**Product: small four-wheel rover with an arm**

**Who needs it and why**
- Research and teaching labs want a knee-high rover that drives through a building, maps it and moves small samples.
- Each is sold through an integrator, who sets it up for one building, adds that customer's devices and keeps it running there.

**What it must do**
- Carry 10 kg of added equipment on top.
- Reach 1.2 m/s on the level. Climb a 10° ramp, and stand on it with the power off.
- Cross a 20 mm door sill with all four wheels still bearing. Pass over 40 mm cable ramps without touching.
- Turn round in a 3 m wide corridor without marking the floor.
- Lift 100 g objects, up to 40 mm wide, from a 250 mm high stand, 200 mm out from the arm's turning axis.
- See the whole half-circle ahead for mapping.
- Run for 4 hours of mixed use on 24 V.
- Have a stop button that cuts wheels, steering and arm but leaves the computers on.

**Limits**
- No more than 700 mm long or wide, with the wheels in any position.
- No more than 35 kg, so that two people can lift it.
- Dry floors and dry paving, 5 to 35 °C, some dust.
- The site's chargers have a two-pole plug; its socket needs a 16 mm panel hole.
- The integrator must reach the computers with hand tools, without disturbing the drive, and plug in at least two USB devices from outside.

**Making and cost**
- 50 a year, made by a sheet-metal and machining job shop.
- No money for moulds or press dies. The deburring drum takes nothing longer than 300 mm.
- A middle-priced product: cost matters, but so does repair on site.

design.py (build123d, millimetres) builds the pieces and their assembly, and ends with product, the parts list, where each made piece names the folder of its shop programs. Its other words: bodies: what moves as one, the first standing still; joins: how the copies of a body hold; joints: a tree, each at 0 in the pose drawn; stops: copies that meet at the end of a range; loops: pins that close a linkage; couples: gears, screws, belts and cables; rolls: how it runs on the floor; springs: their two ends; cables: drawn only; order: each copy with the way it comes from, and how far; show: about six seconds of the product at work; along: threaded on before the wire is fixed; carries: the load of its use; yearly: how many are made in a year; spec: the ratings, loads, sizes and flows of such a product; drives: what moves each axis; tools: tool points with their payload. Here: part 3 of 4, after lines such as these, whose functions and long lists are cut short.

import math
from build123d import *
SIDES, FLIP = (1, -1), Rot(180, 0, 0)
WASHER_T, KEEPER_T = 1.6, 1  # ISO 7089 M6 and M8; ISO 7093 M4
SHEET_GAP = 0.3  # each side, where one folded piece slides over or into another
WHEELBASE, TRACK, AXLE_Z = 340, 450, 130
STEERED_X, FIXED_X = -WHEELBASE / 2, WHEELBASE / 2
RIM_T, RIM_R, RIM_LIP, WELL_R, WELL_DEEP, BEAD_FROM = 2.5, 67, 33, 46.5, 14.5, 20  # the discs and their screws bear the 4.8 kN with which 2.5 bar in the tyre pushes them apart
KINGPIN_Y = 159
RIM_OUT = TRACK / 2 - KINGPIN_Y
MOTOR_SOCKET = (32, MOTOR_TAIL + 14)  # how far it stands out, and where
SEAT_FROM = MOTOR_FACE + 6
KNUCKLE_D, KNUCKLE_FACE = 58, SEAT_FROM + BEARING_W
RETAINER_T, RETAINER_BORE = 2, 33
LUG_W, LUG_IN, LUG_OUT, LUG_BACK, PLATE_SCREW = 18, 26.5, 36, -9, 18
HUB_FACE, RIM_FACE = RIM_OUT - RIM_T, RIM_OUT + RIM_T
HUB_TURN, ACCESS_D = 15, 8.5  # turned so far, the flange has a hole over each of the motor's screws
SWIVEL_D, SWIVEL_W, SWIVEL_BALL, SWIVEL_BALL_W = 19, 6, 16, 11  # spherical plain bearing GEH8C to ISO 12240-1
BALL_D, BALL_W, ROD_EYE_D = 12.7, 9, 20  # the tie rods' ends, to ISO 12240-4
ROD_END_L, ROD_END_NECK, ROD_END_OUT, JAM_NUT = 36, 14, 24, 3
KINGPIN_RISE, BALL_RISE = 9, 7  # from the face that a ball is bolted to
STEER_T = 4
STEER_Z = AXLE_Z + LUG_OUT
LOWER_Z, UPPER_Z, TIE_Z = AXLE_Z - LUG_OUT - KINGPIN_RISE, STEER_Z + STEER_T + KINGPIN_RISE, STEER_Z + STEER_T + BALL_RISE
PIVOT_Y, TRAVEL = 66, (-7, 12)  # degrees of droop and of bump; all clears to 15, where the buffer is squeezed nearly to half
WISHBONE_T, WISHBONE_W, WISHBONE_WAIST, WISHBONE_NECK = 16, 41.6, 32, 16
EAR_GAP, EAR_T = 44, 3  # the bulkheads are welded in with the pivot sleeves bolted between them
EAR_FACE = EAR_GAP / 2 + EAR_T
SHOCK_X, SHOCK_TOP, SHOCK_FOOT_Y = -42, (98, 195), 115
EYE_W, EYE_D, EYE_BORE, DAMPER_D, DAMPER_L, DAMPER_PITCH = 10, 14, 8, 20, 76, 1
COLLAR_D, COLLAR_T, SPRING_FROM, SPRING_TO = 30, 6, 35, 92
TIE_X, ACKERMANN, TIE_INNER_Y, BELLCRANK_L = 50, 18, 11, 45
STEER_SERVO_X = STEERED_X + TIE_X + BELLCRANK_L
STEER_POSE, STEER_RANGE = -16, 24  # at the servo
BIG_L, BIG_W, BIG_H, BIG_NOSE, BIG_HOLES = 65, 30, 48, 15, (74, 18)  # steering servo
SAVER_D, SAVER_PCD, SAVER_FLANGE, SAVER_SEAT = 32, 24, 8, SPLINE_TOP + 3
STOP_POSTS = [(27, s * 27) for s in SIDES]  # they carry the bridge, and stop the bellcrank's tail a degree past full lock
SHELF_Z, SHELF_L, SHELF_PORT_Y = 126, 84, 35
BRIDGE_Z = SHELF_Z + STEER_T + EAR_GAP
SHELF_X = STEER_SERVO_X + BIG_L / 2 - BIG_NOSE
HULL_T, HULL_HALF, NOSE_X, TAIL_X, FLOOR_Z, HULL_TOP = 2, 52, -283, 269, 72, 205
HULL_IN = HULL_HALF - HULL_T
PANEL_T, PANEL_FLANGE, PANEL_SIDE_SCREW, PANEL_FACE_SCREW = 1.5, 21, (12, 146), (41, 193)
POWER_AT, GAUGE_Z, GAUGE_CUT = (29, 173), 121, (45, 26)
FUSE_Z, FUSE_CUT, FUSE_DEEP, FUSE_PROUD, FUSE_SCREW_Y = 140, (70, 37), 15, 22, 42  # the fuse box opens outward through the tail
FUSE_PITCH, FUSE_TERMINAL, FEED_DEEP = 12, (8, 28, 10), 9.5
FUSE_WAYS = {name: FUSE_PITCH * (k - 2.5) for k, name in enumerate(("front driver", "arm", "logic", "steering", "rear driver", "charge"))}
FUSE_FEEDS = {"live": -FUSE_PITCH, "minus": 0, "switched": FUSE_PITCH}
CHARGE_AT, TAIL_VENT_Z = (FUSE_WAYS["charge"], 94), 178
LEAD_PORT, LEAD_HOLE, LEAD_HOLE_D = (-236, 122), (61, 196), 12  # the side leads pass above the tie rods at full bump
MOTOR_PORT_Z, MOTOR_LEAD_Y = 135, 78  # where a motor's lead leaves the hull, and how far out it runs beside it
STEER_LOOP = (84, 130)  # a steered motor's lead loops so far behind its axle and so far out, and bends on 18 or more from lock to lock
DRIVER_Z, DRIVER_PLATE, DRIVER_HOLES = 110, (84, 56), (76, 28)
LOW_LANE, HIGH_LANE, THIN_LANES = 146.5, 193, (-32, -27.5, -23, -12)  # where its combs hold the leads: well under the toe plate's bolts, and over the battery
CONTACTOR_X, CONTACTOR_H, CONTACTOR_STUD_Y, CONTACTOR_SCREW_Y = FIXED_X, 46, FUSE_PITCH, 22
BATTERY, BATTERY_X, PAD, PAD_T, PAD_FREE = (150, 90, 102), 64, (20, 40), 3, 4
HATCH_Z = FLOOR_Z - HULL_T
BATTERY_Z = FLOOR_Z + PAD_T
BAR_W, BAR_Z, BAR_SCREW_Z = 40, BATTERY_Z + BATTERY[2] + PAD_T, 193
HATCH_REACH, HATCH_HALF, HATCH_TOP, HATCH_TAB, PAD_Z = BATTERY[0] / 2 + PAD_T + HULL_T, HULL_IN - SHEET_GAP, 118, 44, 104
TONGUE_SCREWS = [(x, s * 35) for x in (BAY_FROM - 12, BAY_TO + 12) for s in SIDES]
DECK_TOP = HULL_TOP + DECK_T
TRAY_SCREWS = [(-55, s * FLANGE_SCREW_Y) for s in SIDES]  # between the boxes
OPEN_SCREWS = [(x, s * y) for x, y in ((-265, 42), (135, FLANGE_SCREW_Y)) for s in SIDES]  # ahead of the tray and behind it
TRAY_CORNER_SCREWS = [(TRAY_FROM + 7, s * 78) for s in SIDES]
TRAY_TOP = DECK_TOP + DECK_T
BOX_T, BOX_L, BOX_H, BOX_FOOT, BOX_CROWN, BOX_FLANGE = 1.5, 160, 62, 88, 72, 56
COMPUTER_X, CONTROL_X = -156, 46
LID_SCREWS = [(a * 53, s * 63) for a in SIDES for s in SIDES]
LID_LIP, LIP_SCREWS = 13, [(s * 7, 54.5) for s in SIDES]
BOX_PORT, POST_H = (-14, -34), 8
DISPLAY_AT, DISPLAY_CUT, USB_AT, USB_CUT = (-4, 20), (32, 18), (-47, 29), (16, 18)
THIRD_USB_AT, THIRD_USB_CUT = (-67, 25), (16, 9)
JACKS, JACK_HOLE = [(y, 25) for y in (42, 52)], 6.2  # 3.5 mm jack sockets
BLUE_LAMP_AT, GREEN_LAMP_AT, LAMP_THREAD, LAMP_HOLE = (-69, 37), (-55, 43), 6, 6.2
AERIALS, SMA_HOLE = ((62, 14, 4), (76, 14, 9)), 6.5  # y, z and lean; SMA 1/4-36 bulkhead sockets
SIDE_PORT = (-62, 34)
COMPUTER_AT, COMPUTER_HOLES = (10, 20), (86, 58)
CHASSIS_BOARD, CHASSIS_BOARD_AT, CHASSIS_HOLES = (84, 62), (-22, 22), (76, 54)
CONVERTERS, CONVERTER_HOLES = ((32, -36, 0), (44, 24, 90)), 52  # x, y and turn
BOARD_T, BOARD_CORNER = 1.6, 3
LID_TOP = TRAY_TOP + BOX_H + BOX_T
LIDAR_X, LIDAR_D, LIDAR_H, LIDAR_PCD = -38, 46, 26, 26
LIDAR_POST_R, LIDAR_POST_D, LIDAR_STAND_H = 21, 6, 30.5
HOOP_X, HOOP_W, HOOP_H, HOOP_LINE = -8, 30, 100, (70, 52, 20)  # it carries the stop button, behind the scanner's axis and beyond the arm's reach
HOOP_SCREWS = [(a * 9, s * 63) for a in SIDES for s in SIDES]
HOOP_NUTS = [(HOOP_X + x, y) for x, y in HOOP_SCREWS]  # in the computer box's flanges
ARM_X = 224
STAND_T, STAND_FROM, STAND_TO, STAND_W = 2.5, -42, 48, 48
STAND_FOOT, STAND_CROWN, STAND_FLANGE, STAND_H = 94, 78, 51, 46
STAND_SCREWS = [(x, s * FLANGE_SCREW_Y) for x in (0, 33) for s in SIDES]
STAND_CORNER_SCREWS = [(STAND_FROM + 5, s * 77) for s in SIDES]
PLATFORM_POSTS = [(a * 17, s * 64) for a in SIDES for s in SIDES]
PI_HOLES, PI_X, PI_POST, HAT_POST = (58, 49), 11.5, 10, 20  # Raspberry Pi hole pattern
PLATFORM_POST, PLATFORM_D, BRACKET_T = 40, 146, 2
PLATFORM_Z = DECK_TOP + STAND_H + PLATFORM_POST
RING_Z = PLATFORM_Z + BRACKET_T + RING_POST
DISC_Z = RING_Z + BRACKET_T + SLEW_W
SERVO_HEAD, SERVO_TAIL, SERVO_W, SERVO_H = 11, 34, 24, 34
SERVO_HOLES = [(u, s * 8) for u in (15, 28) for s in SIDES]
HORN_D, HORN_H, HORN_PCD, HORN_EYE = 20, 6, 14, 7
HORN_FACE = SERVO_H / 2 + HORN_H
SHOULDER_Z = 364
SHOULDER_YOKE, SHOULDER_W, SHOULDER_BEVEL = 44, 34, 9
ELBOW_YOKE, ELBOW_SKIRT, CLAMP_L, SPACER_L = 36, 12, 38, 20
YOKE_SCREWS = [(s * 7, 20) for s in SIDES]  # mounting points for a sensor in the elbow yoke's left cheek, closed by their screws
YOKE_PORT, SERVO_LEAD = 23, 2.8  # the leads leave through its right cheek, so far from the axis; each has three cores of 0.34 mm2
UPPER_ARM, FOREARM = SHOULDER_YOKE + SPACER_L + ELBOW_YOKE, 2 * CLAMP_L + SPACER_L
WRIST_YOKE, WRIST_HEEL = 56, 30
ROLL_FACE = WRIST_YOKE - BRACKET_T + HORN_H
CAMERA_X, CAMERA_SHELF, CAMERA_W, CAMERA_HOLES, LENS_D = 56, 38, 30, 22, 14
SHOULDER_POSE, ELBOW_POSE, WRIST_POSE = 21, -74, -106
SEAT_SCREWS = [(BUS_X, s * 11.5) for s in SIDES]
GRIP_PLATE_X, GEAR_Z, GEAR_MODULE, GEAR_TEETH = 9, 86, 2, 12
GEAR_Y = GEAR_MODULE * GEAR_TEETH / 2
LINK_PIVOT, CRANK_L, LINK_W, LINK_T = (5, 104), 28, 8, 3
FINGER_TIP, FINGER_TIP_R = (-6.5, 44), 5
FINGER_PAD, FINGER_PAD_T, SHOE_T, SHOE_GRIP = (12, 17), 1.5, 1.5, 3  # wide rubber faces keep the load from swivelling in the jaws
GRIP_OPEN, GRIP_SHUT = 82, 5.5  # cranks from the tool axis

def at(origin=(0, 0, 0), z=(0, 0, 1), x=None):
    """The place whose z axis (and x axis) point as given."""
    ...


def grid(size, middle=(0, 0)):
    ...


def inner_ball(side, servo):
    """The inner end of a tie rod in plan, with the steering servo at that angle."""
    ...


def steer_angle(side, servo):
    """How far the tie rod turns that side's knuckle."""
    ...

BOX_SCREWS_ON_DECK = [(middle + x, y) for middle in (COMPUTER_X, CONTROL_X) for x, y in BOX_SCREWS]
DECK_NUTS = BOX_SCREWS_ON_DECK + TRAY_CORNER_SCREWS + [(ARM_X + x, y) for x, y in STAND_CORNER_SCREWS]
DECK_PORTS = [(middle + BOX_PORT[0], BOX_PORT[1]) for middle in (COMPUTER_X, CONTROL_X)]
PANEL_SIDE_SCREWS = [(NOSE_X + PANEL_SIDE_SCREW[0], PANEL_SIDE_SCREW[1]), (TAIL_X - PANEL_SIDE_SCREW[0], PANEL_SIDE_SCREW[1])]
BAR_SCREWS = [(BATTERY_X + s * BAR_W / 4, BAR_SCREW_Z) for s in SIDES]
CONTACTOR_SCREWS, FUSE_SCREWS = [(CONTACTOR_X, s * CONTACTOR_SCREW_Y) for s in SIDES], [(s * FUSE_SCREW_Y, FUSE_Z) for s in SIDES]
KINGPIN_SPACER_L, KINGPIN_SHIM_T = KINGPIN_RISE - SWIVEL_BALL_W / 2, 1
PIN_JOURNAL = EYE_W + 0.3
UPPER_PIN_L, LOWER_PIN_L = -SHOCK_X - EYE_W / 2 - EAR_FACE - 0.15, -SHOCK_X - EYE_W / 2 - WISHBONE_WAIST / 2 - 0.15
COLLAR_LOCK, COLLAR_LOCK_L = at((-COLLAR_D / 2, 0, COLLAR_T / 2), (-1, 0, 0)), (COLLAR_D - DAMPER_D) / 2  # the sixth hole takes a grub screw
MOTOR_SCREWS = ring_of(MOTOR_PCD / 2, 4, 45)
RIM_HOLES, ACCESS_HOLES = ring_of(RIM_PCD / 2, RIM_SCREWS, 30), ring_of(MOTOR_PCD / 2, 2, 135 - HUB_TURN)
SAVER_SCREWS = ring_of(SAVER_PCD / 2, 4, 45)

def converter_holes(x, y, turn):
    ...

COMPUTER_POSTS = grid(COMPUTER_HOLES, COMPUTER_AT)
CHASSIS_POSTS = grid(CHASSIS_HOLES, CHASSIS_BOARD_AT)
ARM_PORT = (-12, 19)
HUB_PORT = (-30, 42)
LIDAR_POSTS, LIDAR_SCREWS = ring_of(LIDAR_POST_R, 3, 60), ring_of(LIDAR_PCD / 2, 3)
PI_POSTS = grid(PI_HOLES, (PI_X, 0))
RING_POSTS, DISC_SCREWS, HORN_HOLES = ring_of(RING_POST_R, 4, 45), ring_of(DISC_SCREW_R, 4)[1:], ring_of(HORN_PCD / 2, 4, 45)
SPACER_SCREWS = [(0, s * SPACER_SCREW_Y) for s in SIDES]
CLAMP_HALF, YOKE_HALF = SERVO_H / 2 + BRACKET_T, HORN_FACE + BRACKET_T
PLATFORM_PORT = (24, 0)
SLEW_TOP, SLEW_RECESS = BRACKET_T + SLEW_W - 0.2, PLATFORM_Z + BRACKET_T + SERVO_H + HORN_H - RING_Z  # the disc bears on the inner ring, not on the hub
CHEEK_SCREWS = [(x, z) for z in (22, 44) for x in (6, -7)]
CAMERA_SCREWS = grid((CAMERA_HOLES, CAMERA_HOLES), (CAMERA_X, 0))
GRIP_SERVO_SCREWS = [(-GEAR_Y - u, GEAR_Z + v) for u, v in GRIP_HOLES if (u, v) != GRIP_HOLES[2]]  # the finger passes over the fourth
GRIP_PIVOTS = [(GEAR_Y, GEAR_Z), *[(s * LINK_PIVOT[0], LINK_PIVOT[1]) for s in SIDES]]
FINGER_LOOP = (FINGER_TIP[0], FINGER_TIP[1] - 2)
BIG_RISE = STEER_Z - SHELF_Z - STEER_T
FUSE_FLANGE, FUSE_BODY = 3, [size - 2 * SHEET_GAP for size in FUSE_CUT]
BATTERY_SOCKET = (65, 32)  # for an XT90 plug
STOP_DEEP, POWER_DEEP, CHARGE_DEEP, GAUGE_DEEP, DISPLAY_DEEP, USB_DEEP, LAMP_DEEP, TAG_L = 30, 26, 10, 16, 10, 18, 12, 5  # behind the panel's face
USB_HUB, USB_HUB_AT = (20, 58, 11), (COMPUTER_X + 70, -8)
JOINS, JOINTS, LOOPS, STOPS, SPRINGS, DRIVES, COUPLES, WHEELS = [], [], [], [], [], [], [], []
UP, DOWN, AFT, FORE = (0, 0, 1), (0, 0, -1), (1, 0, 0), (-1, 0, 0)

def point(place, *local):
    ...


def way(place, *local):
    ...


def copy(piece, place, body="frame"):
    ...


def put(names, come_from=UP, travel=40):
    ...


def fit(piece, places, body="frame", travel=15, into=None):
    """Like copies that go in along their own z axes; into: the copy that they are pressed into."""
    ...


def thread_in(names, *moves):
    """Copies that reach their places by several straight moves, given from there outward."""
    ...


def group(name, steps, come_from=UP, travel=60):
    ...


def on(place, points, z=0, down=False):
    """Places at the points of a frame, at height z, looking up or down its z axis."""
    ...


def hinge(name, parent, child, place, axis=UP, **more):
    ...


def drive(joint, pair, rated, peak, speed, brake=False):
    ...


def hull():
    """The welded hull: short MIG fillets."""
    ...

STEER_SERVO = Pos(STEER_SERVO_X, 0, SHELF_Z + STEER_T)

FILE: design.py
DRIVERS = [at((STEERED_X - EAR_FACE, 0, DRIVER_Z), FORE, (0, 1, 0)), at((FIXED_X + EAR_FACE, 0, DRIVER_Z), AFT, (0, 1, 0))]


def hull_equipment():
    steps, floor = [], FLOOR_Z + HULL_T
    for driver in DRIVERS:
        steps.append(thread_in(copy("Motor driver", driver), way(driver, 0, 0, 15), (0, 0, 12), way(driver, 0, 0, 85)))  # over the floor's ramp
        steps += fit("Screw M3x6", on(driver, grid(DRIVER_HOLES), 3))
    steps += fit("Contactor", [Pos(CONTACTOR_X, 0, floor)], travel=140) + fit("Screw M4x10", on(Pos(), CONTACTOR_SCREWS, FLOOR_Z, True))
    horn = STEER_SERVO * Rot(0, 0, STEER_POSE)
    servo = copy("Steering servo", STEER_SERVO), copy("Steering servo shaft", horn, "bellcrank")
    steps += [put(servo, UP, 100), *fit("Screw M3x8", on(Pos(SHELF_X, 0), grid(BIG_HOLES), SHELF_Z + STEER_T + 3))]
    steps += fit("Servo saver", [horn], "bellcrank", 70) + fit("Screw M4x10", [horn * Pos(0, 0, SAVER_SEAT)], "bellcrank", 35)
    crank = copy("Bellcrank", horn * Pos(0, 0, BIG_RISE), "bellcrank")
    steps += group("bellcrank", [put(crank), *fit("Bellcrank pin", [horn * Pos(0, 0, BIG_RISE + STEER_T)], "bellcrank", into=crank)], UP, 50)
    steps += fit("Screw M4x10", on(horn, SAVER_SCREWS, BIG_RISE + STEER_T), "bellcrank") + fit("Pivot sleeve", on(STEER_SERVO, STOP_POSTS), travel=80)
    bridge = copy("Steering bridge", Pos(STEER_SERVO_X, 0, BRIDGE_Z))
    steps += group("steering bridge", [put(bridge), *fit("Bush", [Pos(STEER_SERVO_X, 0, BRIDGE_Z + STEER_T)], into=bridge)], UP, 40)
    steps += fit("Bolt M6x60", on(STEER_SERVO, STOP_POSTS, EAR_GAP + STEER_T), travel=62)
    steps.append(thread_in([copy("Lock nut M6", p) for p in on(STEER_SERVO, STOP_POSTS, -STEER_T, True)], (0, 0, -12), (70, 0, 0), (0, 0, -50)))
    hinge("steering", "frame", "bellcrank", horn, range=[-STEER_RANGE - STEER_POSE, STEER_RANGE - STEER_POSE])
    drive("steering", servo, 5, 15, 280)
    return steps


def pads(places, base):
    """Soft self-adhesive foam."""
    steps = fit("Battery pad", places)
    JOINS.extend([name, base, "glue"] for step in steps for name in step["put"])
    return steps


def battery_bay():
    """The battery is charged in place. It lies on foam on all six sides, and comes out below on its hatch with the wheels on 50 mm blocks."""
    sideways = lambda points, y, out: [at((x, s * y, z), (0, s * out, 0), UP) for s in SIDES for x, z in points]
    bar = copy("Battery bar", Pos(BATTERY_X, 0, BAR_Z))
    top_pads = pads(on(Pos(BATTERY_X, 0), [(0, s * BATTERY[1] / 4) for s in SIDES], BAR_Z, True), bar)
    steps = group("battery bar", [put(bar), *fit("Clinch nut M4", sideways(BAR_SCREWS, HULL_IN - PANEL_T, -1), into=bar), *top_pads])
    steps += fit("Screw M4x8", sideways(BAR_SCREWS, HULL_HALF, 1))
    hatch = copy("Battery hatch", Pos())
    ends = [at((BATTERY_X + a * (HATCH_REACH - HULL_T), 0, PAD_Z), (-a, 0, 0), UP) for a in SIDES]
    beds = on(Pos(), grid((BATTERY[0] - 2 * PAD[0], BATTERY[1] / 2), (BATTERY_X, 0)), FLOOR_Z)
    loaded = [put(hatch), *pads(beds + ends + sideways([(BATTERY_X, PAD_Z)], HATCH_HALF - HULL_T, -1), hatch), *fit("Battery", [Pos(BATTERY_X, 0, BATTERY_Z)], travel=70)]
    return steps + group("battery hatch", loaded, DOWN, 120) + fit("Screw M4x8", on(Pos(), TONGUE_SCREWS, HATCH_Z, True))


def rod_end(centre, outward, body, ball_body, hand=""):
    """A rod end with its jam nut, screwed in against outward."""
    place = at(centre, UP, outward)
    nut = copy("Jam nut M6" + hand, place * at((-ROD_END_OUT, 0, 0), AFT), body)
    return [put(nut, outward), put([copy("Rod end M6" + hand, place, body), copy("Rod end ball M6" + hand, Pos(centre), ball_body)], outward, 20)]


def ball_stud(centre, body, slide_from):
    """The spacer under a tie rod's ball, and the bolt through both."""
    return [put(copy("Ball spacer", Pos(centre) * Pos(0, 0, -BALL_RISE), body), slide_from, 18), *fit("Bolt M6x25", [Pos(centre) * Pos(0, 0, BALL_W / 2)], body, 28)]


def kingpin_stud(place, body, under_head, thick, bolt):
    """place: a wishbone's ball, looking away from the knuckle."""
    steps = [put(copy("Kingpin spacer", place * Pos(0, 0, -KINGPIN_RISE), body), FORE, 25)]
    return steps + fit(under_head, [place * Pos(0, 0, SWIVEL_BALL_W / 2)], body) + fit(bolt, [place * Pos(0, 0, SWIVEL_BALL_W / 2 + thick)], body, 33)


def wishbone(piece, name, axle, s, z, knuckle):
    place, outward, eye = at((axle, s * PIVOT_Y, z), UP, (s, 0, 0)), (0, s, 0), Pos(axle, s * KINGPIN_Y, z)
    arm, swivel = copy(piece, place, name), (copy("Kingpin bearing", eye, name), copy("Kingpin bearing ball", eye, knuckle))
    JOINS.append([swivel[0], arm, "press"])
    steps = [put(arm), put(swivel, DOWN, 15), *fit("Bush", [at((axle + a * WISHBONE_W / 2, s * PIVOT_Y, z), (a, 0, 0)) for a in SIDES], name, into=arm)]
    steps += fit("Pivot sleeve", [at((axle - EAR_GAP / 2, s * PIVOT_Y, z), AFT)], travel=50)
    steps = group(name, steps, outward) + fit("Bolt M6x60", [at((axle - EAR_FACE, s * PIVOT_Y, z), FORE)], travel=62)
    return steps + fit("Lock nut M6", [at((axle + EAR_FACE, s * PIVOT_Y, z), AFT)], travel=12)


def coil_over(name, axle, s, lower, body_down):
    top, foot = Vector(axle + SHOCK_X, s * SHOCK_TOP[0], SHOCK_TOP[1]), Vector(axle + SHOCK_X, s * SHOCK_FOOT_Y, LOWER_Z)
    (first, parent), (second, other) = ((foot, lower), (top, "frame"))[:: 1 if body_down else -1]
    place, body, piston = at(first, second - first, AFT), f"{name} damper", f"{name} damper rod"
    unit = copy("Damper body", place, body), copy("Damper rod", place, piston), copy("Damper buffer", place, piston)
    spring = copy("Spring", place * Pos(0, 0, SPRING_FROM), body)
    collar = place * Pos(0, 0, SPRING_FROM - COLLAR_T)
    steps = [put(unit), put(spring, way(place, *DOWN), 105), put(copy("Spring collar", collar, body), way(place, *DOWN), 45), *fit("Grub screw", [collar * COLLAR_LOCK], body)]
    aft = lambda eye, x: at((axle + x, eye.Y, eye.Z), AFT)
    upper_pin, lower_pin = at((axle - EAR_FACE, top.Y, top.Z), FORE, (0, 1, 0)), at((axle - WISHBONE_WAIST / 2, foot.Y, foot.Z), FORE, (0, 1, 0))
    pins = [put(copy("Pivot sleeve", aft(top, -EAR_GAP / 2)), UP, 20), *fit("Upper damper pin", [upper_pin])]
    pins += fit("Washer M6", [aft(top, EAR_FACE)]) + fit("Bolt M6x60", [aft(top, EAR_FACE + WASHER_T)], travel=62) + fit("Lower damper pin", [lower_pin], lower, 48)
    pins += fit("Washer M8", [aft(foot, WISHBONE_WAIST / 2)], lower) + fit("Lock nut M8", [aft(foot, WISHBONE_WAIST / 2 + WASHER_T)], lower)
    steps = pins + group(f"{name} coil-over", steps, FORE, 40)
    for end, holder in ((upper_pin * Pos(0, 0, UPPER_PIN_L + PIN_JOURNAL), "frame"), (lower_pin * Pos(0, 0, LOWER_PIN_L + PIN_JOURNAL), lower)):
        steps += fit("Large washer M4", [end], holder) + fit("Screw M4x8", [end * Pos(0, 0, KEEPER_T)], holder)
    hinge(body, parent, body, Pos(first), AFT)
    JOINTS.append({"name": piston, "type": "slide", "on": body, "moves": piston, "at": point(place, 0, 0, DAMPER_L), "axis": way(place)})
    LOOPS.append({"between": [piston, other], "at": list(second), "axis": list(AFT)})
    SPRINGS.append({"copy": spring, "from": [body, point(place, 0, 0, SPRING_FROM)], "to": [piston, point(place, 0, 0, SPRING_TO)]})
    STOPS.extend([{"joint": f"{name} suspension", "at": TRAVEL[0], "between": [unit[1], unit[0]]}, {"joint": f"{name} suspension", "at": TRAVEL[1], "between": [unit[2], unit[0]]}])
    return steps


def kingpin(axle, s):
    return Pos(axle, s * KINGPIN_Y, AXLE_Z) * Rot(0, 0, steer_angle(s, STEER_POSE) if axle == STEERED_X else 0)


def stub_axle(axle, s):
    """z runs outward along the wheel's axis, x up the kingpin."""
    return kingpin(axle, s) * at(z=(0, s, 0), x=UP)

def corner(name, axle, s):
    lower, upper, knuckle, wheel, tie = (f"{name} {part}" for part in ("lower wishbone", "upper wishbone", "knuckle", "wheel", "tie rod"))
    steered, pin, stub, outward = axle == STEERED_X, kingpin(axle, s), stub_axle(axle, s), (0, s, 0)
    steps = wishbone("Wishbone", lower, axle, s, LOWER_Z, knuckle) + wishbone("Upper wishbone", upper, axle, s, UPPER_Z, knuckle)

    carrier, out, seat, shaft = copy("Knuckle", stub, knuckle), way(stub), stub * Pos(0, 0, SEAT_FROM), stub * Rot(0, 0, HUB_TURN)
    rings = copy("Bearing outer ring", seat, knuckle), copy("Bearing inner ring", seat, wheel)
    JOINS.append([rings[0], carrier, "press"])
    built = [put(carrier), put(rings, out, 25), *fit("Bearing retainer", [stub * Pos(0, 0, KNUCKLE_FACE)], knuckle), *fit("Hub", [shaft], wheel, 30, into=rings[1])]
    built += fit("Circlip", [shaft * Pos(0, 0, SEAT_FROM) * FLIP], wheel, 55)
    case, output = ("Gear motor", "Motor shaft") if steered else ("Braked gear motor", "Braked motor shaft")
    motor = copy(case, stub * Rot(0, 0, 90 - 90 * s), knuckle), copy(output, shaft, wheel)
    built += group(f"{name} motor", [put(motor), put(copy("Key", shaft, wheel), way(shaft, *AFT))], way(stub, *DOWN), 95)
    built += fit("Screw M4x30", on(stub, MOTOR_SCREWS, KNUCKLE_FACE + RETAINER_T), knuckle, 45)
    plate = pin * Pos(0, 0, LUG_OUT + STEER_T / 2) * at(z=(0, 0, s), x=AFT) * Pos(0, 0, -STEER_T / 2)
    built += [put(copy("Steering plate", plate, knuckle)), *fit("Screw M5x12", [pin * Pos(0, s * PLATE_SCREW, LUG_OUT + STEER_T)], knuckle)]
    steps += group(knuckle, built, out, 110)
    steps += kingpin_stud(Pos(axle, s * KINGPIN_Y, UPPER_Z), knuckle, "Kingpin spacer", KINGPIN_SPACER_L, "Bolt M8x30")
    steps += kingpin_stud(Pos(axle, s * KINGPIN_Y, LOWER_Z) * FLIP, knuckle, "Kingpin shim", KINGPIN_SHIM_T, "Bolt M8x25")

    outer = Vector(point(pin, TIE_X, -s * ACKERMANN, TIE_Z - AXLE_Z))
    inner = inner_ball(s, STEER_POSE) + Vector(0, 0, TIE_Z) if steered else Vector(axle + TIE_X, s * TIE_INNER_Y, TIE_Z)
    along, anchor = (outer - inner).normalized(), "bellcrank" if steered else "frame"
    built = [put(copy("Tie rod", at(inner + along * ROD_END_OUT, along, UP), tie)), *rod_end(outer, along, tie, knuckle), *rod_end(inner, -along, tie, anchor, " left-hand")]
    steps += group(tie, built, along, 150)
    for centre, body in ((outer, knuckle), (inner, anchor)):
        steps += ball_stud(centre, body, FORE if body == "bellcrank" else AFT)
        nut = copy("Lock nut M6", at((centre.X, centre.Y, STEER_Z), DOWN), body)
        steps.append(thread_in(nut, (0, 0, -10), (axle + 34 - centre.X, s * 38 - centre.Y, 0), (0, 0, 70)) if body == "bellcrank" else put(nut, DOWN, 12))

    hinge(f"{name} suspension", "frame", lower, Pos(axle, s * PIVOT_Y, LOWER_Z), (s, 0, 0), range=list(TRAVEL), holds_by="load")  # the ground moves it against its spring
    hinge(upper, "frame", upper, Pos(axle, s * PIVOT_Y, UPPER_Z), (s, 0, 0))
    # The kingpin's bearings tilt 21 degrees at most and the rod ends 13; they, the upper wishbone and the damper have no range of their own, as the linkage bounds them
    JOINTS.append({"name": f"{name} kingpin", "type": "ball", "on": lower, "moves": knuckle, "at": [axle, s * KINGPIN_Y, LOWER_Z], "axis": list(UP)})
    JOINTS.append({"name": tie, "type": "ball", "on": anchor, "moves": tie, "at": list(inner), "axis": list(UP)})
    LOOPS.extend([{"between": [upper, knuckle], "type": "ball", "at": [axle, s * KINGPIN_Y, UPPER_Z], "axis": list(UP)}, {"between": [tie, knuckle], "type": "ball", "at": list(outer), "axis": list(UP)}])
    hinge(wheel, knuckle, wheel, stub * Pos(0, 0, RIM_OUT), (0, 0, s))
    drive(wheel, motor, 7, 12, 600, brake=not steered)
    return steps + coil_over(name, axle, s, lower, steered)


def road_wheel(name, axle, s, valve):
    """valve: where the valve stands, in degrees from the top. The six screws only join the rim's halves, and their nuts lie behind it; the wheel comes off whole by its centre nut."""
    wheel, stub = f"{name} wheel", stub_axle(axle, s) * Rot(0, 0, valve)
    rim, out = stub * Pos(0, 0, RIM_OUT), way(stub)
    steps = [put(copy("Rim half", rim * FLIP, wheel))]
    tyre = copy("Tyre", rim, wheel)
    steps += [put([tyre, copy("Tube", rim, wheel)], out, 90), put(copy("Rim half", rim, wheel), out, 50)]
    steps += fit("Screw M5x12", on(rim, RIM_HOLES, RIM_T), wheel) + fit("Lock nut M5", on(rim, RIM_HOLES, -RIM_T, True), wheel)
    WHEELS.append([wheel, tyre])
    return group(wheel, steps, out, 90) + fit("Washer M10", [stub * Pos(0, 0, RIM_FACE)], wheel, 20) + fit("Lock nut M10", [stub * Pos(0, 0, RIM_FACE + 2)], wheel, 20)


def panel_part(place, pieces, nut):
    """A unit that goes through a panel from the front, and its nut behind."""
    names = [copy(piece, place, body) for piece, body in pieces]
    return names, [put(names, way(place), 40), put(copy(nut, place * Pos(0, 0, -PANEL_T) * FLIP), way(place, *DOWN), 38)]


def push_button(name, place, pieces, travel):
    """A button's body and the cap that slides in it."""
    pair, fitted = panel_part(place, zip(pieces, ("frame", name)), "Panel nut M16")
    JOINTS.append({"name": name, "type": "slide", "on": "frame", "moves": name, "at": point(place, 0, 0, 0), "axis": way(place, *DOWN), "range": [0, travel], "holds_by": pair})
    STOPS.append({"joint": name, "at": travel, "between": pair[::-1]})
    return fitted


def pilot_lamp(piece, place):
    lamp, nut = copy(piece, place), copy("Lamp nut", place * Pos(0, 0, -BOX_T) * FLIP)
    return [thread_in(lamp, (-16, 0, 0), (0, 0, 40)), thread_in(nut, (20, 0, 0), (0, 30, 0), (0, 0, 40))]


def snap_in(piece, place, panel):
    name = copy(piece, place)
    JOINS.append([name, panel, "snap"])
    return [put(name, way(place), 25)]


def end_panels():
    face = lambda y, z: at((NOSE_X - PANEL_T, y, z), FORE, (0, -1, 0))
    panel = copy("Switch panel", Pos(NOSE_X, 0, 0))
    steps = [put(panel), *snap_in("Battery gauge", face(0, GAUGE_Z), panel)]
    steps += push_button("power button", face(*POWER_AT), ("Power button", "Power button cap"), 2.5)
    steps = group("switch panel", steps, FORE)
    back = lambda y, z: at((TAIL_X + PANEL_T, y, z), AFT, (0, 1, 0))
    tail = copy("Tail panel", Pos(TAIL_X, 0, 0) * Rot(0, 0, 180))
    fitted = [put(tail), *fit("Clinch nut M4", [back(*p) * Pos(0, 0, -PANEL_T) * FLIP for p in FUSE_SCREWS], into=tail)]
    fitted += panel_part(back(*CHARGE_AT), [("Charging socket", "frame")], "Panel nut M16")[1]
    fitted += fit("Fuse", [back(0, FUSE_Z)], travel=50) + fit("Screw M4x8", [back(*p) * Pos(0, 0, FUSE_FLANGE) for p in FUSE_SCREWS])
    steps += group("tail panel", fitted, AFT)
    screws = [at((x, s * (HULL_HALF + SHEET_GAP + PANEL_T), z), (0, s, 0)) for s in SIDES for x, z in PANEL_SIDE_SCREWS]
    screws += [at((x, s * PANEL_FACE_SCREW[0], PANEL_FACE_SCREW[1]), out) for s in SIDES for x, out in ((NOSE_X - PANEL_T, FORE), (TAIL_X + PANEL_T, AFT))]
    return steps + fit("Screw M4x8", screws)


def deck():
    plate = copy("Deck", Pos(0, 0, HULL_TOP))
    steps = group("deck", [put(plate), *fit("Clinch nut M4", on(Pos(), DECK_NUTS, HULL_TOP, True), into=plate)])
    steps += fit("Tray", [Pos(0, 0, DECK_TOP)]) + fit("Screw M4x10", on(Pos(), TRAY_CORNER_SCREWS, TRAY_TOP))
    return steps + fit("Screw M4x12", on(Pos(), TRAY_SCREWS, TRAY_TOP)) + fit("Screw M4x8", on(Pos(), OPEN_SCREWS, DECK_TOP))


COMPUTER_BOX, CONTROL_BOX = Pos(COMPUTER_X, 0, TRAY_TOP), Pos(CONTROL_X, 0, TRAY_TOP)
LIDAR = Pos(COMPUTER_X + LIDAR_X, 0, LID_TOP + LIDAR_STAND_H)
STOP_HOOP = Pos(COMPUTER_X + HOOP_X, 0, LID_TOP)


def box_wall(box, end, y, z):
    """On the outside of a box's end wall: end is -1 toward the panel, 1 toward the arm."""
    return box * at((end * BOX_L / 2, y, z), (end, 0, 0), (0, end, 0))


def fitted_box(piece, place, posts, ports):
    shell = copy(piece, place)
    steps = [put(shell)]
    for x, y in LID_SCREWS + (HOOP_NUTS if piece == "Computer box" else []):
        JOINS.append([copy("Clinch nut M3", place * Pos(x, y, BOX_H - BOX_T) * FLIP), shell, "press"])
        steps.append(thread_in(JOINS[-1][0], (0, 0, -4), (0, -y / 3, 0), (0, 0, 20)))
    names = [copy("Clinch post M3", p) for p in on(place, posts)]
    JOINS.extend([name, shell, "press"] for name in names)
    steps += [put(names, DOWN, 12), *fit("Floor grommet", [place * Pos(*BOX_PORT, BOX_T)], travel=8), *fit("Box grommet", [box_wall(place, *port) for port in ports], travel=8)]
    return shell, steps


def on_posts(piece, place, posts, thick):
    return fit(piece, [place], travel=70) + fit("Screw M3x6", on(Pos(0, 0, place.position.Z), posts, thick))


def boxes():
    on_deck = lambda middle, points: [(middle + x, y) for x, y in points]
    converter = lambda piece, box, x, y, turn: on_posts(piece, box * Pos(x, y, POST_H) * Rot(0, 0, turn), on_deck(box.position.X, converter_holes(x, y, turn)), 2)
    shell, first = fitted_box("Computer box", COMPUTER_BOX, COMPUTER_POSTS + converter_holes(*CONVERTERS[0]), [(1, *SIDE_PORT)])
    front = lambda y, z: box_wall(COMPUTER_BOX, -1, y, z)
    first += fit("Clinch nut M3", [front(*p) * Pos(0, 0, -BOX_T) * FLIP for p in LIP_SCREWS], into=shell)
    first += snap_in("Display", front(*DISPLAY_AT), shell) + snap_in("USB sockets", front(*USB_AT), shell) + snap_in("Third USB socket", front(*THIRD_USB_AT), shell)
    sockets, jacks = [front(y, z) for y, z, _ in AERIALS], [front(*p) for p in JACKS]
    for piece, nut, places in (("Aerial socket", "Aerial nut", sockets), ("Jack socket", "Lamp nut", jacks)):
        first += [thread_in([copy(piece, p) for p in places], (14, 0, 0), (0, -35, 0), (0, 0, 60)), *fit(nut, places)]
    second = fitted_box("Control box", CONTROL_BOX, CHASSIS_POSTS + [p for c in CONVERTERS for p in converter_holes(*c)], [(-1, *HUB_PORT), (1, *ARM_PORT)])[1]
    steps = group("computer box", first) + group("control box", second) + fit("Screw M4x10", on(Pos(), BOX_SCREWS_ON_DECK, TRAY_TOP + BOX_T), travel=80)
    steps += pilot_lamp("Blue lamp", front(*BLUE_LAMP_AT)) + pilot_lamp("Green lamp", box_wall(CONTROL_BOX, -1, *GREEN_LAMP_AT))
    steps += on_posts("Computer", COMPUTER_BOX * Pos(*COMPUTER_AT, POST_H), on_deck(COMPUTER_X, COMPUTER_POSTS), BOARD_T) + converter("Converter 12 V", COMPUTER_BOX, *CONVERTERS[0])
    steps += on_posts("Chassis board", CONTROL_BOX * Pos(*CHASSIS_BOARD_AT, POST_H), on_deck(CONTROL_X, CHASSIS_POSTS), BOARD_T)
    steps += converter("Converter 7.4 V", CONTROL_BOX, *CONVERTERS[0]) + converter("Converter 5 V", CONTROL_BOX, *CONVERTERS[1])

    lid, foot = copy("Computer lid", COMPUTER_BOX * Pos(0, 0, BOX_H)), LIDAR * Pos(0, 0, -LIDAR_STAND_H)
    lidar = copy("Lidar", LIDAR), copy("Lidar head", LIDAR, "lidar head")
    stand = [put(copy("Lidar stand", foot)), put(lidar), *fit("Screw M2.5x8", on(LIDAR, LIDAR_SCREWS, -2.5, True), travel=10)]
    hinge("lidar", "frame", "lidar head", LIDAR * Pos(0, 0, LIDAR_H))
    drive("lidar", lidar, 0.002, 0.005, 3600)
    steps += group("computer lid", [put(lid), *group("lidar", stand), *fit("Tapping screw", on(foot, LIDAR_POSTS, -BOX_T, True))])
    steps += fit("Control lid", [CONTROL_BOX * Pos(0, 0, BOX_H)], travel=30)
    steps += fit("Black screw M3x6", on(COMPUTER_BOX, LID_SCREWS, BOX_H + BOX_T) + on(CONTROL_BOX, LID_SCREWS, BOX_H + BOX_T) + [front(*p) * Pos(0, 0, SHEET_GAP + BOX_T) for p in LIP_SCREWS])
    steps += fit("Aerial", [p * Rot(0, 0, 90 + lean) for p, (_, _, lean) in zip(sockets, AERIALS)])
    hub = copy("USB hub", Pos(*USB_HUB_AT, LID_TOP)), copy("USB plug", Pos(*USB_HUB_AT, LID_TOP))
    JOINS.append([hub[0], lid, "glue"])  # double-sided foam tape, which peels off
    hoop = [put(copy("Stop hoop", STOP_HOOP)), *push_button("stop button", STOP_HOOP * Pos(0, 0, HOOP_H + PANEL_T), ("Stop button", "Stop button head"), 4)]
    return steps + [put(hub)] + group("stop hoop", hoop) + fit("Screw M3x8", on(STOP_HOOP, HOOP_SCREWS, PANEL_T))


STAND = Pos(ARM_X, 0, DECK_TOP)
PLATFORM, RING = Pos(ARM_X, 0, PLATFORM_Z), Pos(ARM_X, 0, RING_Z)
SHOULDER = Pos(ARM_X, 0, SHOULDER_Z)
UPPER = SHOULDER * Rot(0, SHOULDER_POSE, 0)  # each link runs up its own z axis
FORE_ARM = UPPER * Pos(0, 0, UPPER_ARM) * Rot(0, ELBOW_POSE, 0)
HAND = FORE_ARM * Pos(0, 0, FOREARM) * Rot(0, WRIST_POSE, 0)
ACROSS = at(z=(0, 1, 0), x=UP)  # a pitch servo, its tail up the link
BASE_SERVO = PLATFORM * Pos(0, 0, BRACKET_T + SERVO_H / 2) * Rot(0, 0, 180)
SHOULDER_SERVO = SHOULDER * at(z=(0, 1, 0), x=AFT)
ELBOW_SERVO, WRIST_SERVO = FORE_ARM * ACROSS, FORE_ARM * Pos(0, 0, FOREARM) * Rot(0, 180, 0) * ACROSS
ROLL_SERVO = HAND * Pos(0, 0, ROLL_FACE - HORN_FACE)
JAW = HAND * at((GRIP_PLATE_X, 0, 0), AFT, (0, 1, 0))  # on the back of the gripper plate: x across, y along the tool
GRIP_SERVO = JAW * Pos(-GEAR_Y, GEAR_Z, -SERVO_H / 2) * Rot(0, 0, 180)
SERVO_BOARD_Z = PI_POST + BOARD_T + HAT_POST


def arm_stand():
    stand = copy("Arm stand", STAND)
    posts = [copy("Clinch post M2.5", p) for p in on(STAND, PI_POSTS)]
    JOINS.extend([name, stand, "press"] for name in posts)
    steps = group("arm stand", [put(stand), put(posts, DOWN), *fit("Clinch nut M4", on(STAND, PLATFORM_POSTS, STAND_H - STAND_T, True), into=stand)])
    steps += fit("Screw M4x12", on(STAND, STAND_SCREWS, STAND_T)) + fit("Screw M4x8", on(STAND, STAND_CORNER_SCREWS, STAND_T)) + fit("Arm computer", [STAND * Pos(PI_X, 0, PI_POST)])
    steps += fit("Board post", on(STAND, PI_POSTS, PI_POST + BOARD_T)) + fit("Servo board", [STAND * Pos(PI_X, 0, SERVO_BOARD_Z)])
    return steps + fit("Screw M2.5x6", on(STAND, PI_POSTS, SERVO_BOARD_Z + BOARD_T)) + fit("Platform post", on(STAND, PLATFORM_POSTS, STAND_H))


def servo(joint, kind, case, horn, fixed, moving, rated, peak):
    pair = copy(f"{kind} servo", case, fixed), copy(f"{kind} servo horn", horn, moving)
    drive(joint, pair, rated, peak, 300)
    return pair


def both_cheeks(place, points, face, body):
    """M2 screws into both faces of a pitch servo's plastic case, or shorter ones into its horns."""
    return fit("Screw M2x6" if points is SERVO_HOLES else "Screw M2x5", on(place, points, face) + on(place, points, -face, True), body, 8)


def link(first, second, start, body):
    """Two brackets, back to back on a spacer that begins at start."""
    steps = [put(copy("Link spacer", start, body)), put(copy(*first, body), way(start, *DOWN)), *fit("Screw M3x8", on(start, SPACER_SCREWS, -BRACKET_T, True), body)]
    return steps + [put(copy(*second, body), way(start)), *fit("Screw M3x8", on(start, SPACER_SCREWS, SPACER_L + BRACKET_T), body)]


def turntable():
    base = servo("base", "Single", BASE_SERVO, BASE_SERVO, "frame", "turntable", 0.8, 1.7)
    steps = [put(copy("Platform", PLATFORM)), *fit("Hull grommet", on(PLATFORM, [PLATFORM_PORT], BRACKET_T)), put(base), *fit("Screw M2x6", on(BASE_SERVO, SERVO_HOLES, -SERVO_H / 2 - BRACKET_T, True))]
    steps += fit("Ring post", on(PLATFORM, RING_POSTS, BRACKET_T)) + fit("Screw M4x8", on(PLATFORM, RING_POSTS, 0, True))
    steps += fit("Turntable ring", [RING]) + fit("Turntable hub", [RING], "turntable") + fit("Screw M2x10", on(RING, HORN_HOLES, SLEW_TOP), "turntable")
    seat = RING * Pos(0, 0, BRACKET_T)
    housing, rings = copy("Bearing housing", seat), (copy("Slew outer ring", seat), copy("Slew inner ring", seat, "turntable"))
    JOINS.append([rings[0], housing, "press"])
    steps += group("turntable bearing", [put(housing), put(rings)])
    top = Pos(ARM_X, 0, DISC_Z)
    steps += fit("Turntable ring", [top]) + fit("Screw M4x20", on(top, RING_POSTS, BRACKET_T), travel=25)
    steps += fit("Turntable disc", [top], "turntable") + fit("Screw M3x8", on(top, DISC_SCREWS, BRACKET_T), "turntable")
    steps += fit("Shoulder seat", [SHOULDER], "turntable") + fit("Screw M3x10", on(top, SEAT_SCREWS, 2 * BRACKET_T), "turntable")
    hinge("base", "frame", "turntable", top, range=[-120, 120])
    return group("turntable", steps) + fit("Screw M4x8", on(PLATFORM, PLATFORM_POSTS, BRACKET_T))


def padded_finger(place, body):
    edge = place * at((FINGER_LOOP[0] - FINGER_TIP_R, FINGER_LOOP[1], 0), FORE, UP)
    finger, shoe, pad = copy("Finger", place, body), copy("Finger shoe", edge, body), copy("Finger pad", edge * Pos(0, 0, SHOE_T), body)
    JOINS.extend([[shoe, finger, "glue"], [pad, shoe, "glue"]])
    return [put(finger), put(shoe, way(edge), 10), put(pad, way(edge), 10)]


def gripper():
    crank_z, steps = HORN_H, []
    turn = lambda s: Rot(0, 0, 90 - s * GRIP_OPEN)
    pivot = lambda p, s: JAW * Pos(*p, crank_z) * turn(s)
    drive_crank, idler = pivot((-GEAR_Y, GEAR_Z), -1), pivot(GRIP_PIVOTS[0], 1)
    pair = servo("gripper", "Gripper", GRIP_SERVO, drive_crank * Pos(0, 0, -HORN_FACE), "gripper", "drive crank", 0.3, 0.6)
    steps += [put(copy("Gripper plate", HAND, "gripper"), way(HAND)), *fit("Screw M2x5", on(HAND, HORN_HOLES, ROLL_FACE + BRACKET_T), "gripper", 7)]
    steps += [put(pair, way(JAW, *DOWN), 12), *fit("Screw M2x6", on(JAW, GRIP_SERVO_SCREWS, BRACKET_T), "gripper")]
    cranks = {}
    for s, side, piece, place in ((-1, "right", "Drive crank", drive_crank), (1, "left", "Idler crank", idler)):
        crank, bar, finger = piece.lower(), f"{side} link", f"{side} finger"
        link_place = pivot((s * LINK_PIVOT[0], LINK_PIVOT[1]), s)
        ends = [p * Pos(CRANK_L, 0, 0) for p in (place, link_place)]
        jaw = padded_finger(at(point(ends[0], 0, 0, -LINK_T / 2), way(JAW, 0, 0, s), way(JAW, s, 0, 0)), finger)
        cranks[s] = copy(piece, place, crank)
        jaw += [put([cranks[s], copy("Finger link", link_place, bar)], way(JAW)), *fit("Finger pin", ends, finger)]
        posts = [p * Pos(0, 0, BRACKET_T - crank_z) for p in ([link_place] if s < 0 else [place, link_place])]
        steps += group(finger, jaw, way(JAW), 20) + [put([copy("Pin spacer", p, "gripper") for p in posts], way(JAW, 0, 1, 0), 6)] + fit("Pivot pin", posts, "gripper", 18)
        steps += fit("Lock nut M3", [p * Pos(0, 0, -BRACKET_T) * FLIP for p in posts], "gripper", 8)
        hinge("gripper" if s < 0 else crank, "gripper", crank, place, (0, 0, s), **({"range": [0, GRIP_OPEN - GRIP_SHUT]} if s < 0 else {}))
        hinge(finger, crank, finger, ends[0])
        hinge(bar, "gripper", bar, link_place)
        LOOPS.append({"between": [bar, finger], "at": point(ends[1], 0, 0, 0), "axis": way(JAW)})
    COUPLES.append({"follows": "idler crank", "drive": "gripper", "ratio": 1, "between": [cranks[1], cranks[-1]]})
    return steps + fit("Screw M2x6", on(drive_crank, HORN_HOLES, LINK_T), "drive crank")


def arm():
    elbow, wrist = UPPER * Pos(0, 0, UPPER_ARM), FORE_ARM * Pos(0, 0, FOREARM)
    steps = [put(servo("shoulder", "Double", SHOULDER_SERVO, UPPER * ACROSS, "turntable", "upper arm", 1.2, 2.5), UP), *both_cheeks(SHOULDER_SERVO, SERVO_HOLES, CLAMP_HALF, "turntable")]
    sideways = lambda place, points, y, way_out, sides=SIDES: [place * at((x, s * y, z), (0, s * way_out, 0)) for s in sides for x, z in points]
    yoke = elbow * Rot(0, 180, 0)
    upper = link(("Shoulder yoke", UPPER), ("Elbow yoke", yoke), UPPER * Pos(0, 0, SHOULDER_YOKE), "upper arm")
    upper += fit("Clinch nut M3", sideways(yoke, YOKE_SCREWS, HORN_FACE, -1, [-1]), "upper arm", into="Elbow yoke-1") + fit("Screw M3x5", sideways(yoke, YOKE_SCREWS, YOKE_HALF, 1, [-1]), "upper arm")
    upper += fit("Yoke grommet", sideways(yoke, [(0, YOKE_PORT)], YOKE_HALF, 1, [1]), "upper arm", 8)
    steps += group("upper arm", upper, way(UPPER))
    steps += both_cheeks(UPPER * ACROSS, HORN_HOLES, YOKE_HALF, "upper arm")
    fore = link(("Servo clamp", FORE_ARM), ("Servo clamp", wrist * Rot(0, 180, 0)), FORE_ARM * Pos(0, 0, CLAMP_L), "forearm")
    fore += [put(servo("elbow", "Double", ELBOW_SERVO, elbow * ACROSS, "forearm", "upper arm", 1.2, 2.5), way(FORE_ARM, *DOWN)), *both_cheeks(ELBOW_SERVO, SERVO_HOLES, CLAMP_HALF, "forearm")]
    fore += [put(servo("wrist", "Double", WRIST_SERVO, HAND * ACROSS, "forearm", "wrist", 1.2, 2.5), way(FORE_ARM)), *both_cheeks(WRIST_SERVO, SERVO_HOLES, CLAMP_HALF, "forearm")]
    steps += group("forearm", fore, way(UPPER)) + both_cheeks(elbow * ACROSS, HORN_HOLES, YOKE_HALF, "upper arm")
    JOINS.append([copy("Cable tie", FORE_ARM * Pos(0, 0, FOREARM / 2), "forearm"), "Link spacer-2", "tie"])
    steps.append({"put": JOINS[-1][:1], "in_place": "tied"})

    bridge = copy("Wrist bridge", HAND, "wrist")
    hand = [put(bridge), *fit("Clinch nut M3", sideways(HAND, CHEEK_SCREWS, HORN_FACE - BRACKET_T, -1), "wrist", into=bridge)]
    hand += [put(copy("Wrist cheek", HAND * at((0, s * (YOKE_HALF - BRACKET_T / 2), 0), (0, -1, 0), AFT), "wrist"), (0, s, 0)) for s in SIDES]
    hand += [*fit("Screw M3x5", sideways(HAND, CHEEK_SCREWS, YOKE_HALF, 1), "wrist"), put(servo("wrist roll", "Single", ROLL_SERVO, ROLL_SERVO, "wrist", "gripper", 0.8, 1.7), way(HAND, *DOWN), 70)]
    hand += fit("Screw M2x6", on(HAND, SERVO_HOLES[:2], WRIST_YOKE), "wrist")
    camera = [put(copy("Camera bracket", HAND, "wrist")), put(copy("Camera", HAND * Pos(CAMERA_X, 0, CAMERA_SHELF - BRACKET_T), "wrist"), way(HAND, *DOWN))]
    hand += group("camera", camera + fit("Screw M2x6", on(HAND, CAMERA_SCREWS, CAMERA_SHELF), "wrist"), way(HAND, *AFT))
    hand += fit("Screw M2x8", on(HAND, SERVO_HOLES[2:], WRIST_YOKE + BRACKET_T), "wrist") + gripper()
    steps += group("hand", hand, way(HAND), 35) + both_cheeks(HAND * ACROSS, HORN_HOLES, YOKE_HALF, "wrist")

    pitch = (0, 1, 0)
    hinge("shoulder", "turntable", "upper arm", SHOULDER, pitch, range=[-90 - SHOULDER_POSE, 90 - SHOULDER_POSE])
    hinge("elbow", "upper arm", "forearm", elbow, pitch, range=[-120 - ELBOW_POSE, 120 - ELBOW_POSE])
    hinge("wrist", "forearm", "wrist", wrist, pitch, range=[-115 - WRIST_POSE, 100 - WRIST_POSE])  # further down the servos meet, further up the camera and the forearm; no lead lies between them
    hinge("wrist roll", "wrist", "gripper", HAND * Pos(0, 0, ROLL_FACE), range=[-120, 120])
    return steps


CORNERS = (("front right", STEERED_X, 1, 195), ("front left", STEERED_X, -1, -45), ("rear right", FIXED_X, 1, 75), ("rear left", FIXED_X, -1, -105))
ORDER = hull() + hull_equipment() + battery_bay() + [step for c in CORNERS for step in corner(*c[:3])] + end_panels() + deck() + boxes() + arm_stand() + turntable() + arm()
ORDER += [step for c in CORNERS for step in road_wheel(*c)]


# ---------------------------------------------------------------- wiring
# Plugs on the two boards, from each board's middle; the cables come down on them.
CHASSIS_PLUGS = {"stop": (-28.5, -24), "power": (-17, -24), "coil": (-8, -24), "CAN": (1.5, -24), "computer": (12, -24), "supply": (23, -24),
                 "brakes": (0.5, -14), "steering": (10, -14), "converter": (36, 12), "lamp": (-36, -12), "serial": (-36, 4)}
ARM_BRANCHES = ("base", "shoulder", "elbow", "wrist", "hand")
SERVO_PLUGS = {"7.4 V": (0, 22), "5 V": (-3, -22), "computer": (14, -22), **{name: (11.5 * (k - 2), 5) for k, name in enumerate(ARM_BRANCHES)}}
FUSE_BACK = TAIL_X + PANEL_T - FUSE_DEEP
LOOP_X, LOOP_Z = 226, 84  # the fuse box's leads hang in loops, so that the tail panel is wired, and comes off, 60 mm behind the hull
RED, BLACK, WHITE, GREY = "#a01828 plastic", "black rubber", "white plastic", "grey plastic"


def cable(d, finish, *corners, bend=4):
    """A cable through the corners ([x, y, z], then the body if not the frame, or both bodies at a joint), each rounded to bend diameters, or as far as its legs allow."""
    spots, bodies = [Vector(*c[:3]) for c in corners], [c[3:] or ["frame"] for c in corners]
    legs = [b - a for a, b in zip(spots, spots[1:])]
    turns = [0, *[math.tan(math.radians(a.get_angle(b)) / 2) for a, b in zip(legs, legs[1:])], 0]
    room = [leg.length / max(a + b, 1e-9) for leg, a, b in zip(legs, turns, turns[1:])]
    through = [(bodies[0][0], spots[0], legs[0])]
    for k in range(1, len(legs)):
        back = turns[k] * min(bend * d, room[k - 1], room[k])
        through += [(body, spots[k] + leg.normalized() * s * back, leg) for body, s, leg in ((bodies[k][0], -1, legs[k - 1]), (bodies[k][-1], 1, legs[k]))]
    through.append((bodies[-1][0], spots[-1], legs[-1]))
    kept = [p for p, q in zip(through[1:], through[2:]) if min((p[1] - q[1]).length, (p[1] - spots[0]).length) > 0.5]
    return {"d": d, "finish": finish, "through": [[body, [round(v, 2) for v in p], [round(v, 4) for v in leg.normalized()]] for body, p, leg in (through[0], *kept, through[-1])]}


def twin(d, across, *corners, bend=4):
    """Two thin leads side by side."""
    return [cable(d, BLACK, *[(*(Vector(*c[:3]) + Vector(across) * s * d / 2), *c[3:]) for c in corners], bend=bend) for s in SIDES]


def run(place, *corners, body="frame"):
    """Corners given in a frame of their own."""
    return [(*point(place, *c), body) for c in corners]


def driver_plug(end, y):
    """From the top plug of a driver (end -1: front), up and through its bulkhead's window into the bay behind."""
    x = end * (FIXED_X + EAR_FACE + 9)
    return [(x, y, DRIVER_Z + 27), (x, y, UPPER_Z + 1), (x - end * 34, y, UPPER_Z + 1)]


def motor_lead(axle, s, knuckle):
    stub, end, (reach, socket) = stub_axle(axle, s), math.copysign(1, axle), MOTOR_SOCKET
    turns, plug = ([(STEER_LOOP[0], MOTOR_LEAD_Y), STEER_LOOP], 46) if axle == STEERED_X else ([(56, MOTOR_LEAD_Y)], 58)
    loop = [(axle + x, s * y, MOTOR_PORT_Z) for x, y in ((0, 25), (0, MOTOR_LEAD_Y), *turns)]
    return cable(5, BLACK, *driver_plug(end, s * 25), *loop, *run(stub, (0, s * plug, socket), (0, s * (reach - 4), socket), body=knuckle))


def side_lead(finish, s, lane, *rear):
    """From the front driver, outside the hull and through the bulkheads' ears, and in again at the tail."""
    x, z = LEAD_PORT[0] + lane, LEAD_PORT[1]
    y, high = s * (LEAD_HOLE[0] - lane), LEAD_HOLE[1]
    across, low = s * (14 - 3 * lane), DRIVER_Z - 24
    out = [(STEERED_X - EAR_FACE - 14, across, low), (x, across, low), (x, across, z), (x, s * 78, z)]
    return cable(3.2, finish, *out, (x, y, high), (-x, y, high), (-x, s * 78, z), *rear, bend=8)


def board_lead(plug, slot, high, low, *corners, d=2.5, finish=BLACK):
    """From a plug of the chassis board, at that height over to its slot in the floor port, and down to low in the hull."""
    x, y = (a + b for a, b in zip(CHASSIS_BOARD_AT, CHASSIS_PLUGS[plug]))
    u, v = (a + 4 * b for a, b in zip(BOX_PORT, slot))
    inside = run(CONTROL_BOX, (x, y, POST_H + BOARD_T), (x, y, high), (u, v, high), (u, v, low - TRAY_TOP))
    return cable(d, finish, *inside, *corners)


def terminal(name, across=0):
    return FUSE_BACK - FUSE_TERMINAL[2] / 2, FUSE_WAYS[name] + across, FUSE_Z - FUSE_TERMINAL[1] / 2


def service_loop(x, y, z, lane=LOW_LANE):
    return [(x, y, z), (x, y, LOOP_Z), (LOOP_X, y, LOOP_Z), (LOOP_X, y, lane)]


def from_fuse(name):
    """A two-core lead from its way in the fuse box, through the last guard's lower comb and up into the next one's upper comb."""
    y = FUSE_WAYS[name]
    return [*service_loop(*terminal(name)), (FIXED_X + 8, y, LOW_LANE), (FIXED_X - 8, y, HIGH_LANE), (130, y, HIGH_LANE)]


def from_feed(name):
    return service_loop(TAIL_X + PANEL_T - FEED_DEEP, FUSE_FEEDS[name], FUSE_Z - FUSE_BODY[1] / 2 + 4)


def lane(k, *stations):
    """Along one of the thin leads' eyes in the upper combs."""
    return [(x, THIN_LANES[k], HIGH_LANE) for x in stations]

def hull_cables():
    stud, loop, port = FLOOR_Z + HULL_T + CONTACTOR_H + 8, BAR_Z + 8, DECK_PORTS[1][1]
    plug, pole, top = BATTERY_X + BATTERY_SOCKET[0], BATTERY_SOCKET[1], BATTERY_Z + BATTERY[2] - 4
    inside, driver = NOSE_X - PANEL_T + TAG_L, FIXED_X + EAR_FACE + 14
    live, low, poles = FUSE_FEEDS["live"], DRIVER_Z - 24, ((RED, 1.7), (BLACK, -1.7))
    to_servo = lambda s, z: [(STEER_SERVO_X, s * SHELF_PORT_Y, z), (STEER_SERVO_X, s * SHELF_PORT_Y, 105), (STEER_SERVO_X, s * BIG_W / 2, 105)]
    front_pair = lambda k: [(-LEAD_PORT[0] - k, -38 + k, LEAD_PORT[1]), *service_loop(*terminal("front driver", k))[2::-1]]
    rear_pair = lambda k: [*service_loop(*terminal("rear driver", k), LOW_LANE + 1), *[(driver - 7, FUSE_WAYS["rear driver"] + k, z) for z in (LOW_LANE + 1, DRIVER_Z + 27)]]
    return [
        # The battery's two leads lie in a loop on top of it, long enough to lower the hatch before its plug is pulled.
        cable(5, RED, (plug, pole + 3, top), (plug, pole + 3, loop), (88, pole + 3, loop), (88, live, loop), (CONTACTOR_X - 5, live, loop - 7), (CONTACTOR_X - 5, live, stud - 6)),
        cable(5, BLACK, *from_feed("minus"), (FIXED_X + 8, 0, LOW_LANE), (FIXED_X - 8, 0, loop - 6), (95, 0, loop), (95, pole - 2, loop), (plug, pole - 2, loop), (plug, pole - 2, top), bend=3.1),
        *[cable(5, RED, *from_feed(name), (CONTACTOR_X, FUSE_FEEDS[name], LOW_LANE), (CONTACTOR_X, FUSE_FEEDS[name], stud), bend=3.1) for name in ("live", "switched")],
        *[side_lead(finish, -1, k, *front_pair(k)) for finish, k in poles],
        side_lead(GREY, 1, 0, (-LEAD_PORT[0], 40, LEAD_PORT[1]), (-LEAD_PORT[0], 40, low), (driver + 14, 27, low), (driver, 27, low)),
        *[cable(3.2, finish, *rear_pair(k)) for finish, k in poles],
        *[motor_lead(axle, s, f"{name} knuckle") for name, axle, s, _ in CORNERS],
        cable(3.5, BLACK, terminal("charge"), (*terminal("charge")[:2], CHARGE_AT[1] + 14), (TAIL_X + PANEL_T - CHARGE_DEEP - TAG_L, *CHARGE_AT)),
        cable(4, BLACK, *from_fuse("steering"), (-30, SHELF_PORT_Y, HIGH_LANE), *to_servo(1, HIGH_LANE)),
        cable(4, BLACK, *from_fuse("arm"), (90, port, HIGH_LANE), *run(CONTROL_BOX, *[(BOX_PORT[0] + 4, BOX_PORT[1], z) for z in (HIGH_LANE - TRAY_TOP, POST_H + 11)], (CONVERTERS[0][0] - 21, BOX_PORT[1], POST_H + 11))),
        board_lead("supply", (1, 1), 36, HIGH_LANE, (80, port + 4, HIGH_LANE), *from_fuse("logic")[::-1], d=4),
        board_lead("power", (-1, 1), 30, 198, (-118, port + 4, 198), *lane(2, -136, -206), (-230, *POWER_AT), (inside + POWER_DEEP, *POWER_AT)),
        cable(2.5, BLACK, (inside + POWER_DEEP - 2, POWER_AT[0], POWER_AT[1] - 1.4), (inside + POWER_DEEP - 2, POWER_AT[0], 145), (-252, 12, GAUGE_Z), (NOSE_X - PANEL_T + GAUGE_DEEP, 12, GAUGE_Z)),
        board_lead("coil", (1, -1), 48, HIGH_LANE, (104, port - 4, HIGH_LANE), *lane(0, 135, 161), (161, -32, 150), (157, -22, 110), (157, -22, FLOOR_Z + HULL_T + 10)),
        board_lead("brakes", (0, 0), 44, 189, (100, port, 189), *lane(1, 135, driver - 1), (driver - 1, -29, 165), (driver - 1, -29, DRIVER_Z + 27)),
        board_lead("steering", (0, -1), 56, HIGH_LANE, *to_servo(-1, HIGH_LANE)),
        board_lead("CAN", (0, 1), 35, HIGH_LANE, (-40, port + 4, HIGH_LANE), (-100, THIN_LANES[3], 198), (-118, THIN_LANES[3], 198), *lane(3, -136, 1 - driver), (1 - driver, THIN_LANES[3], DRIVER_Z + 27), finish=GREY),
    ]
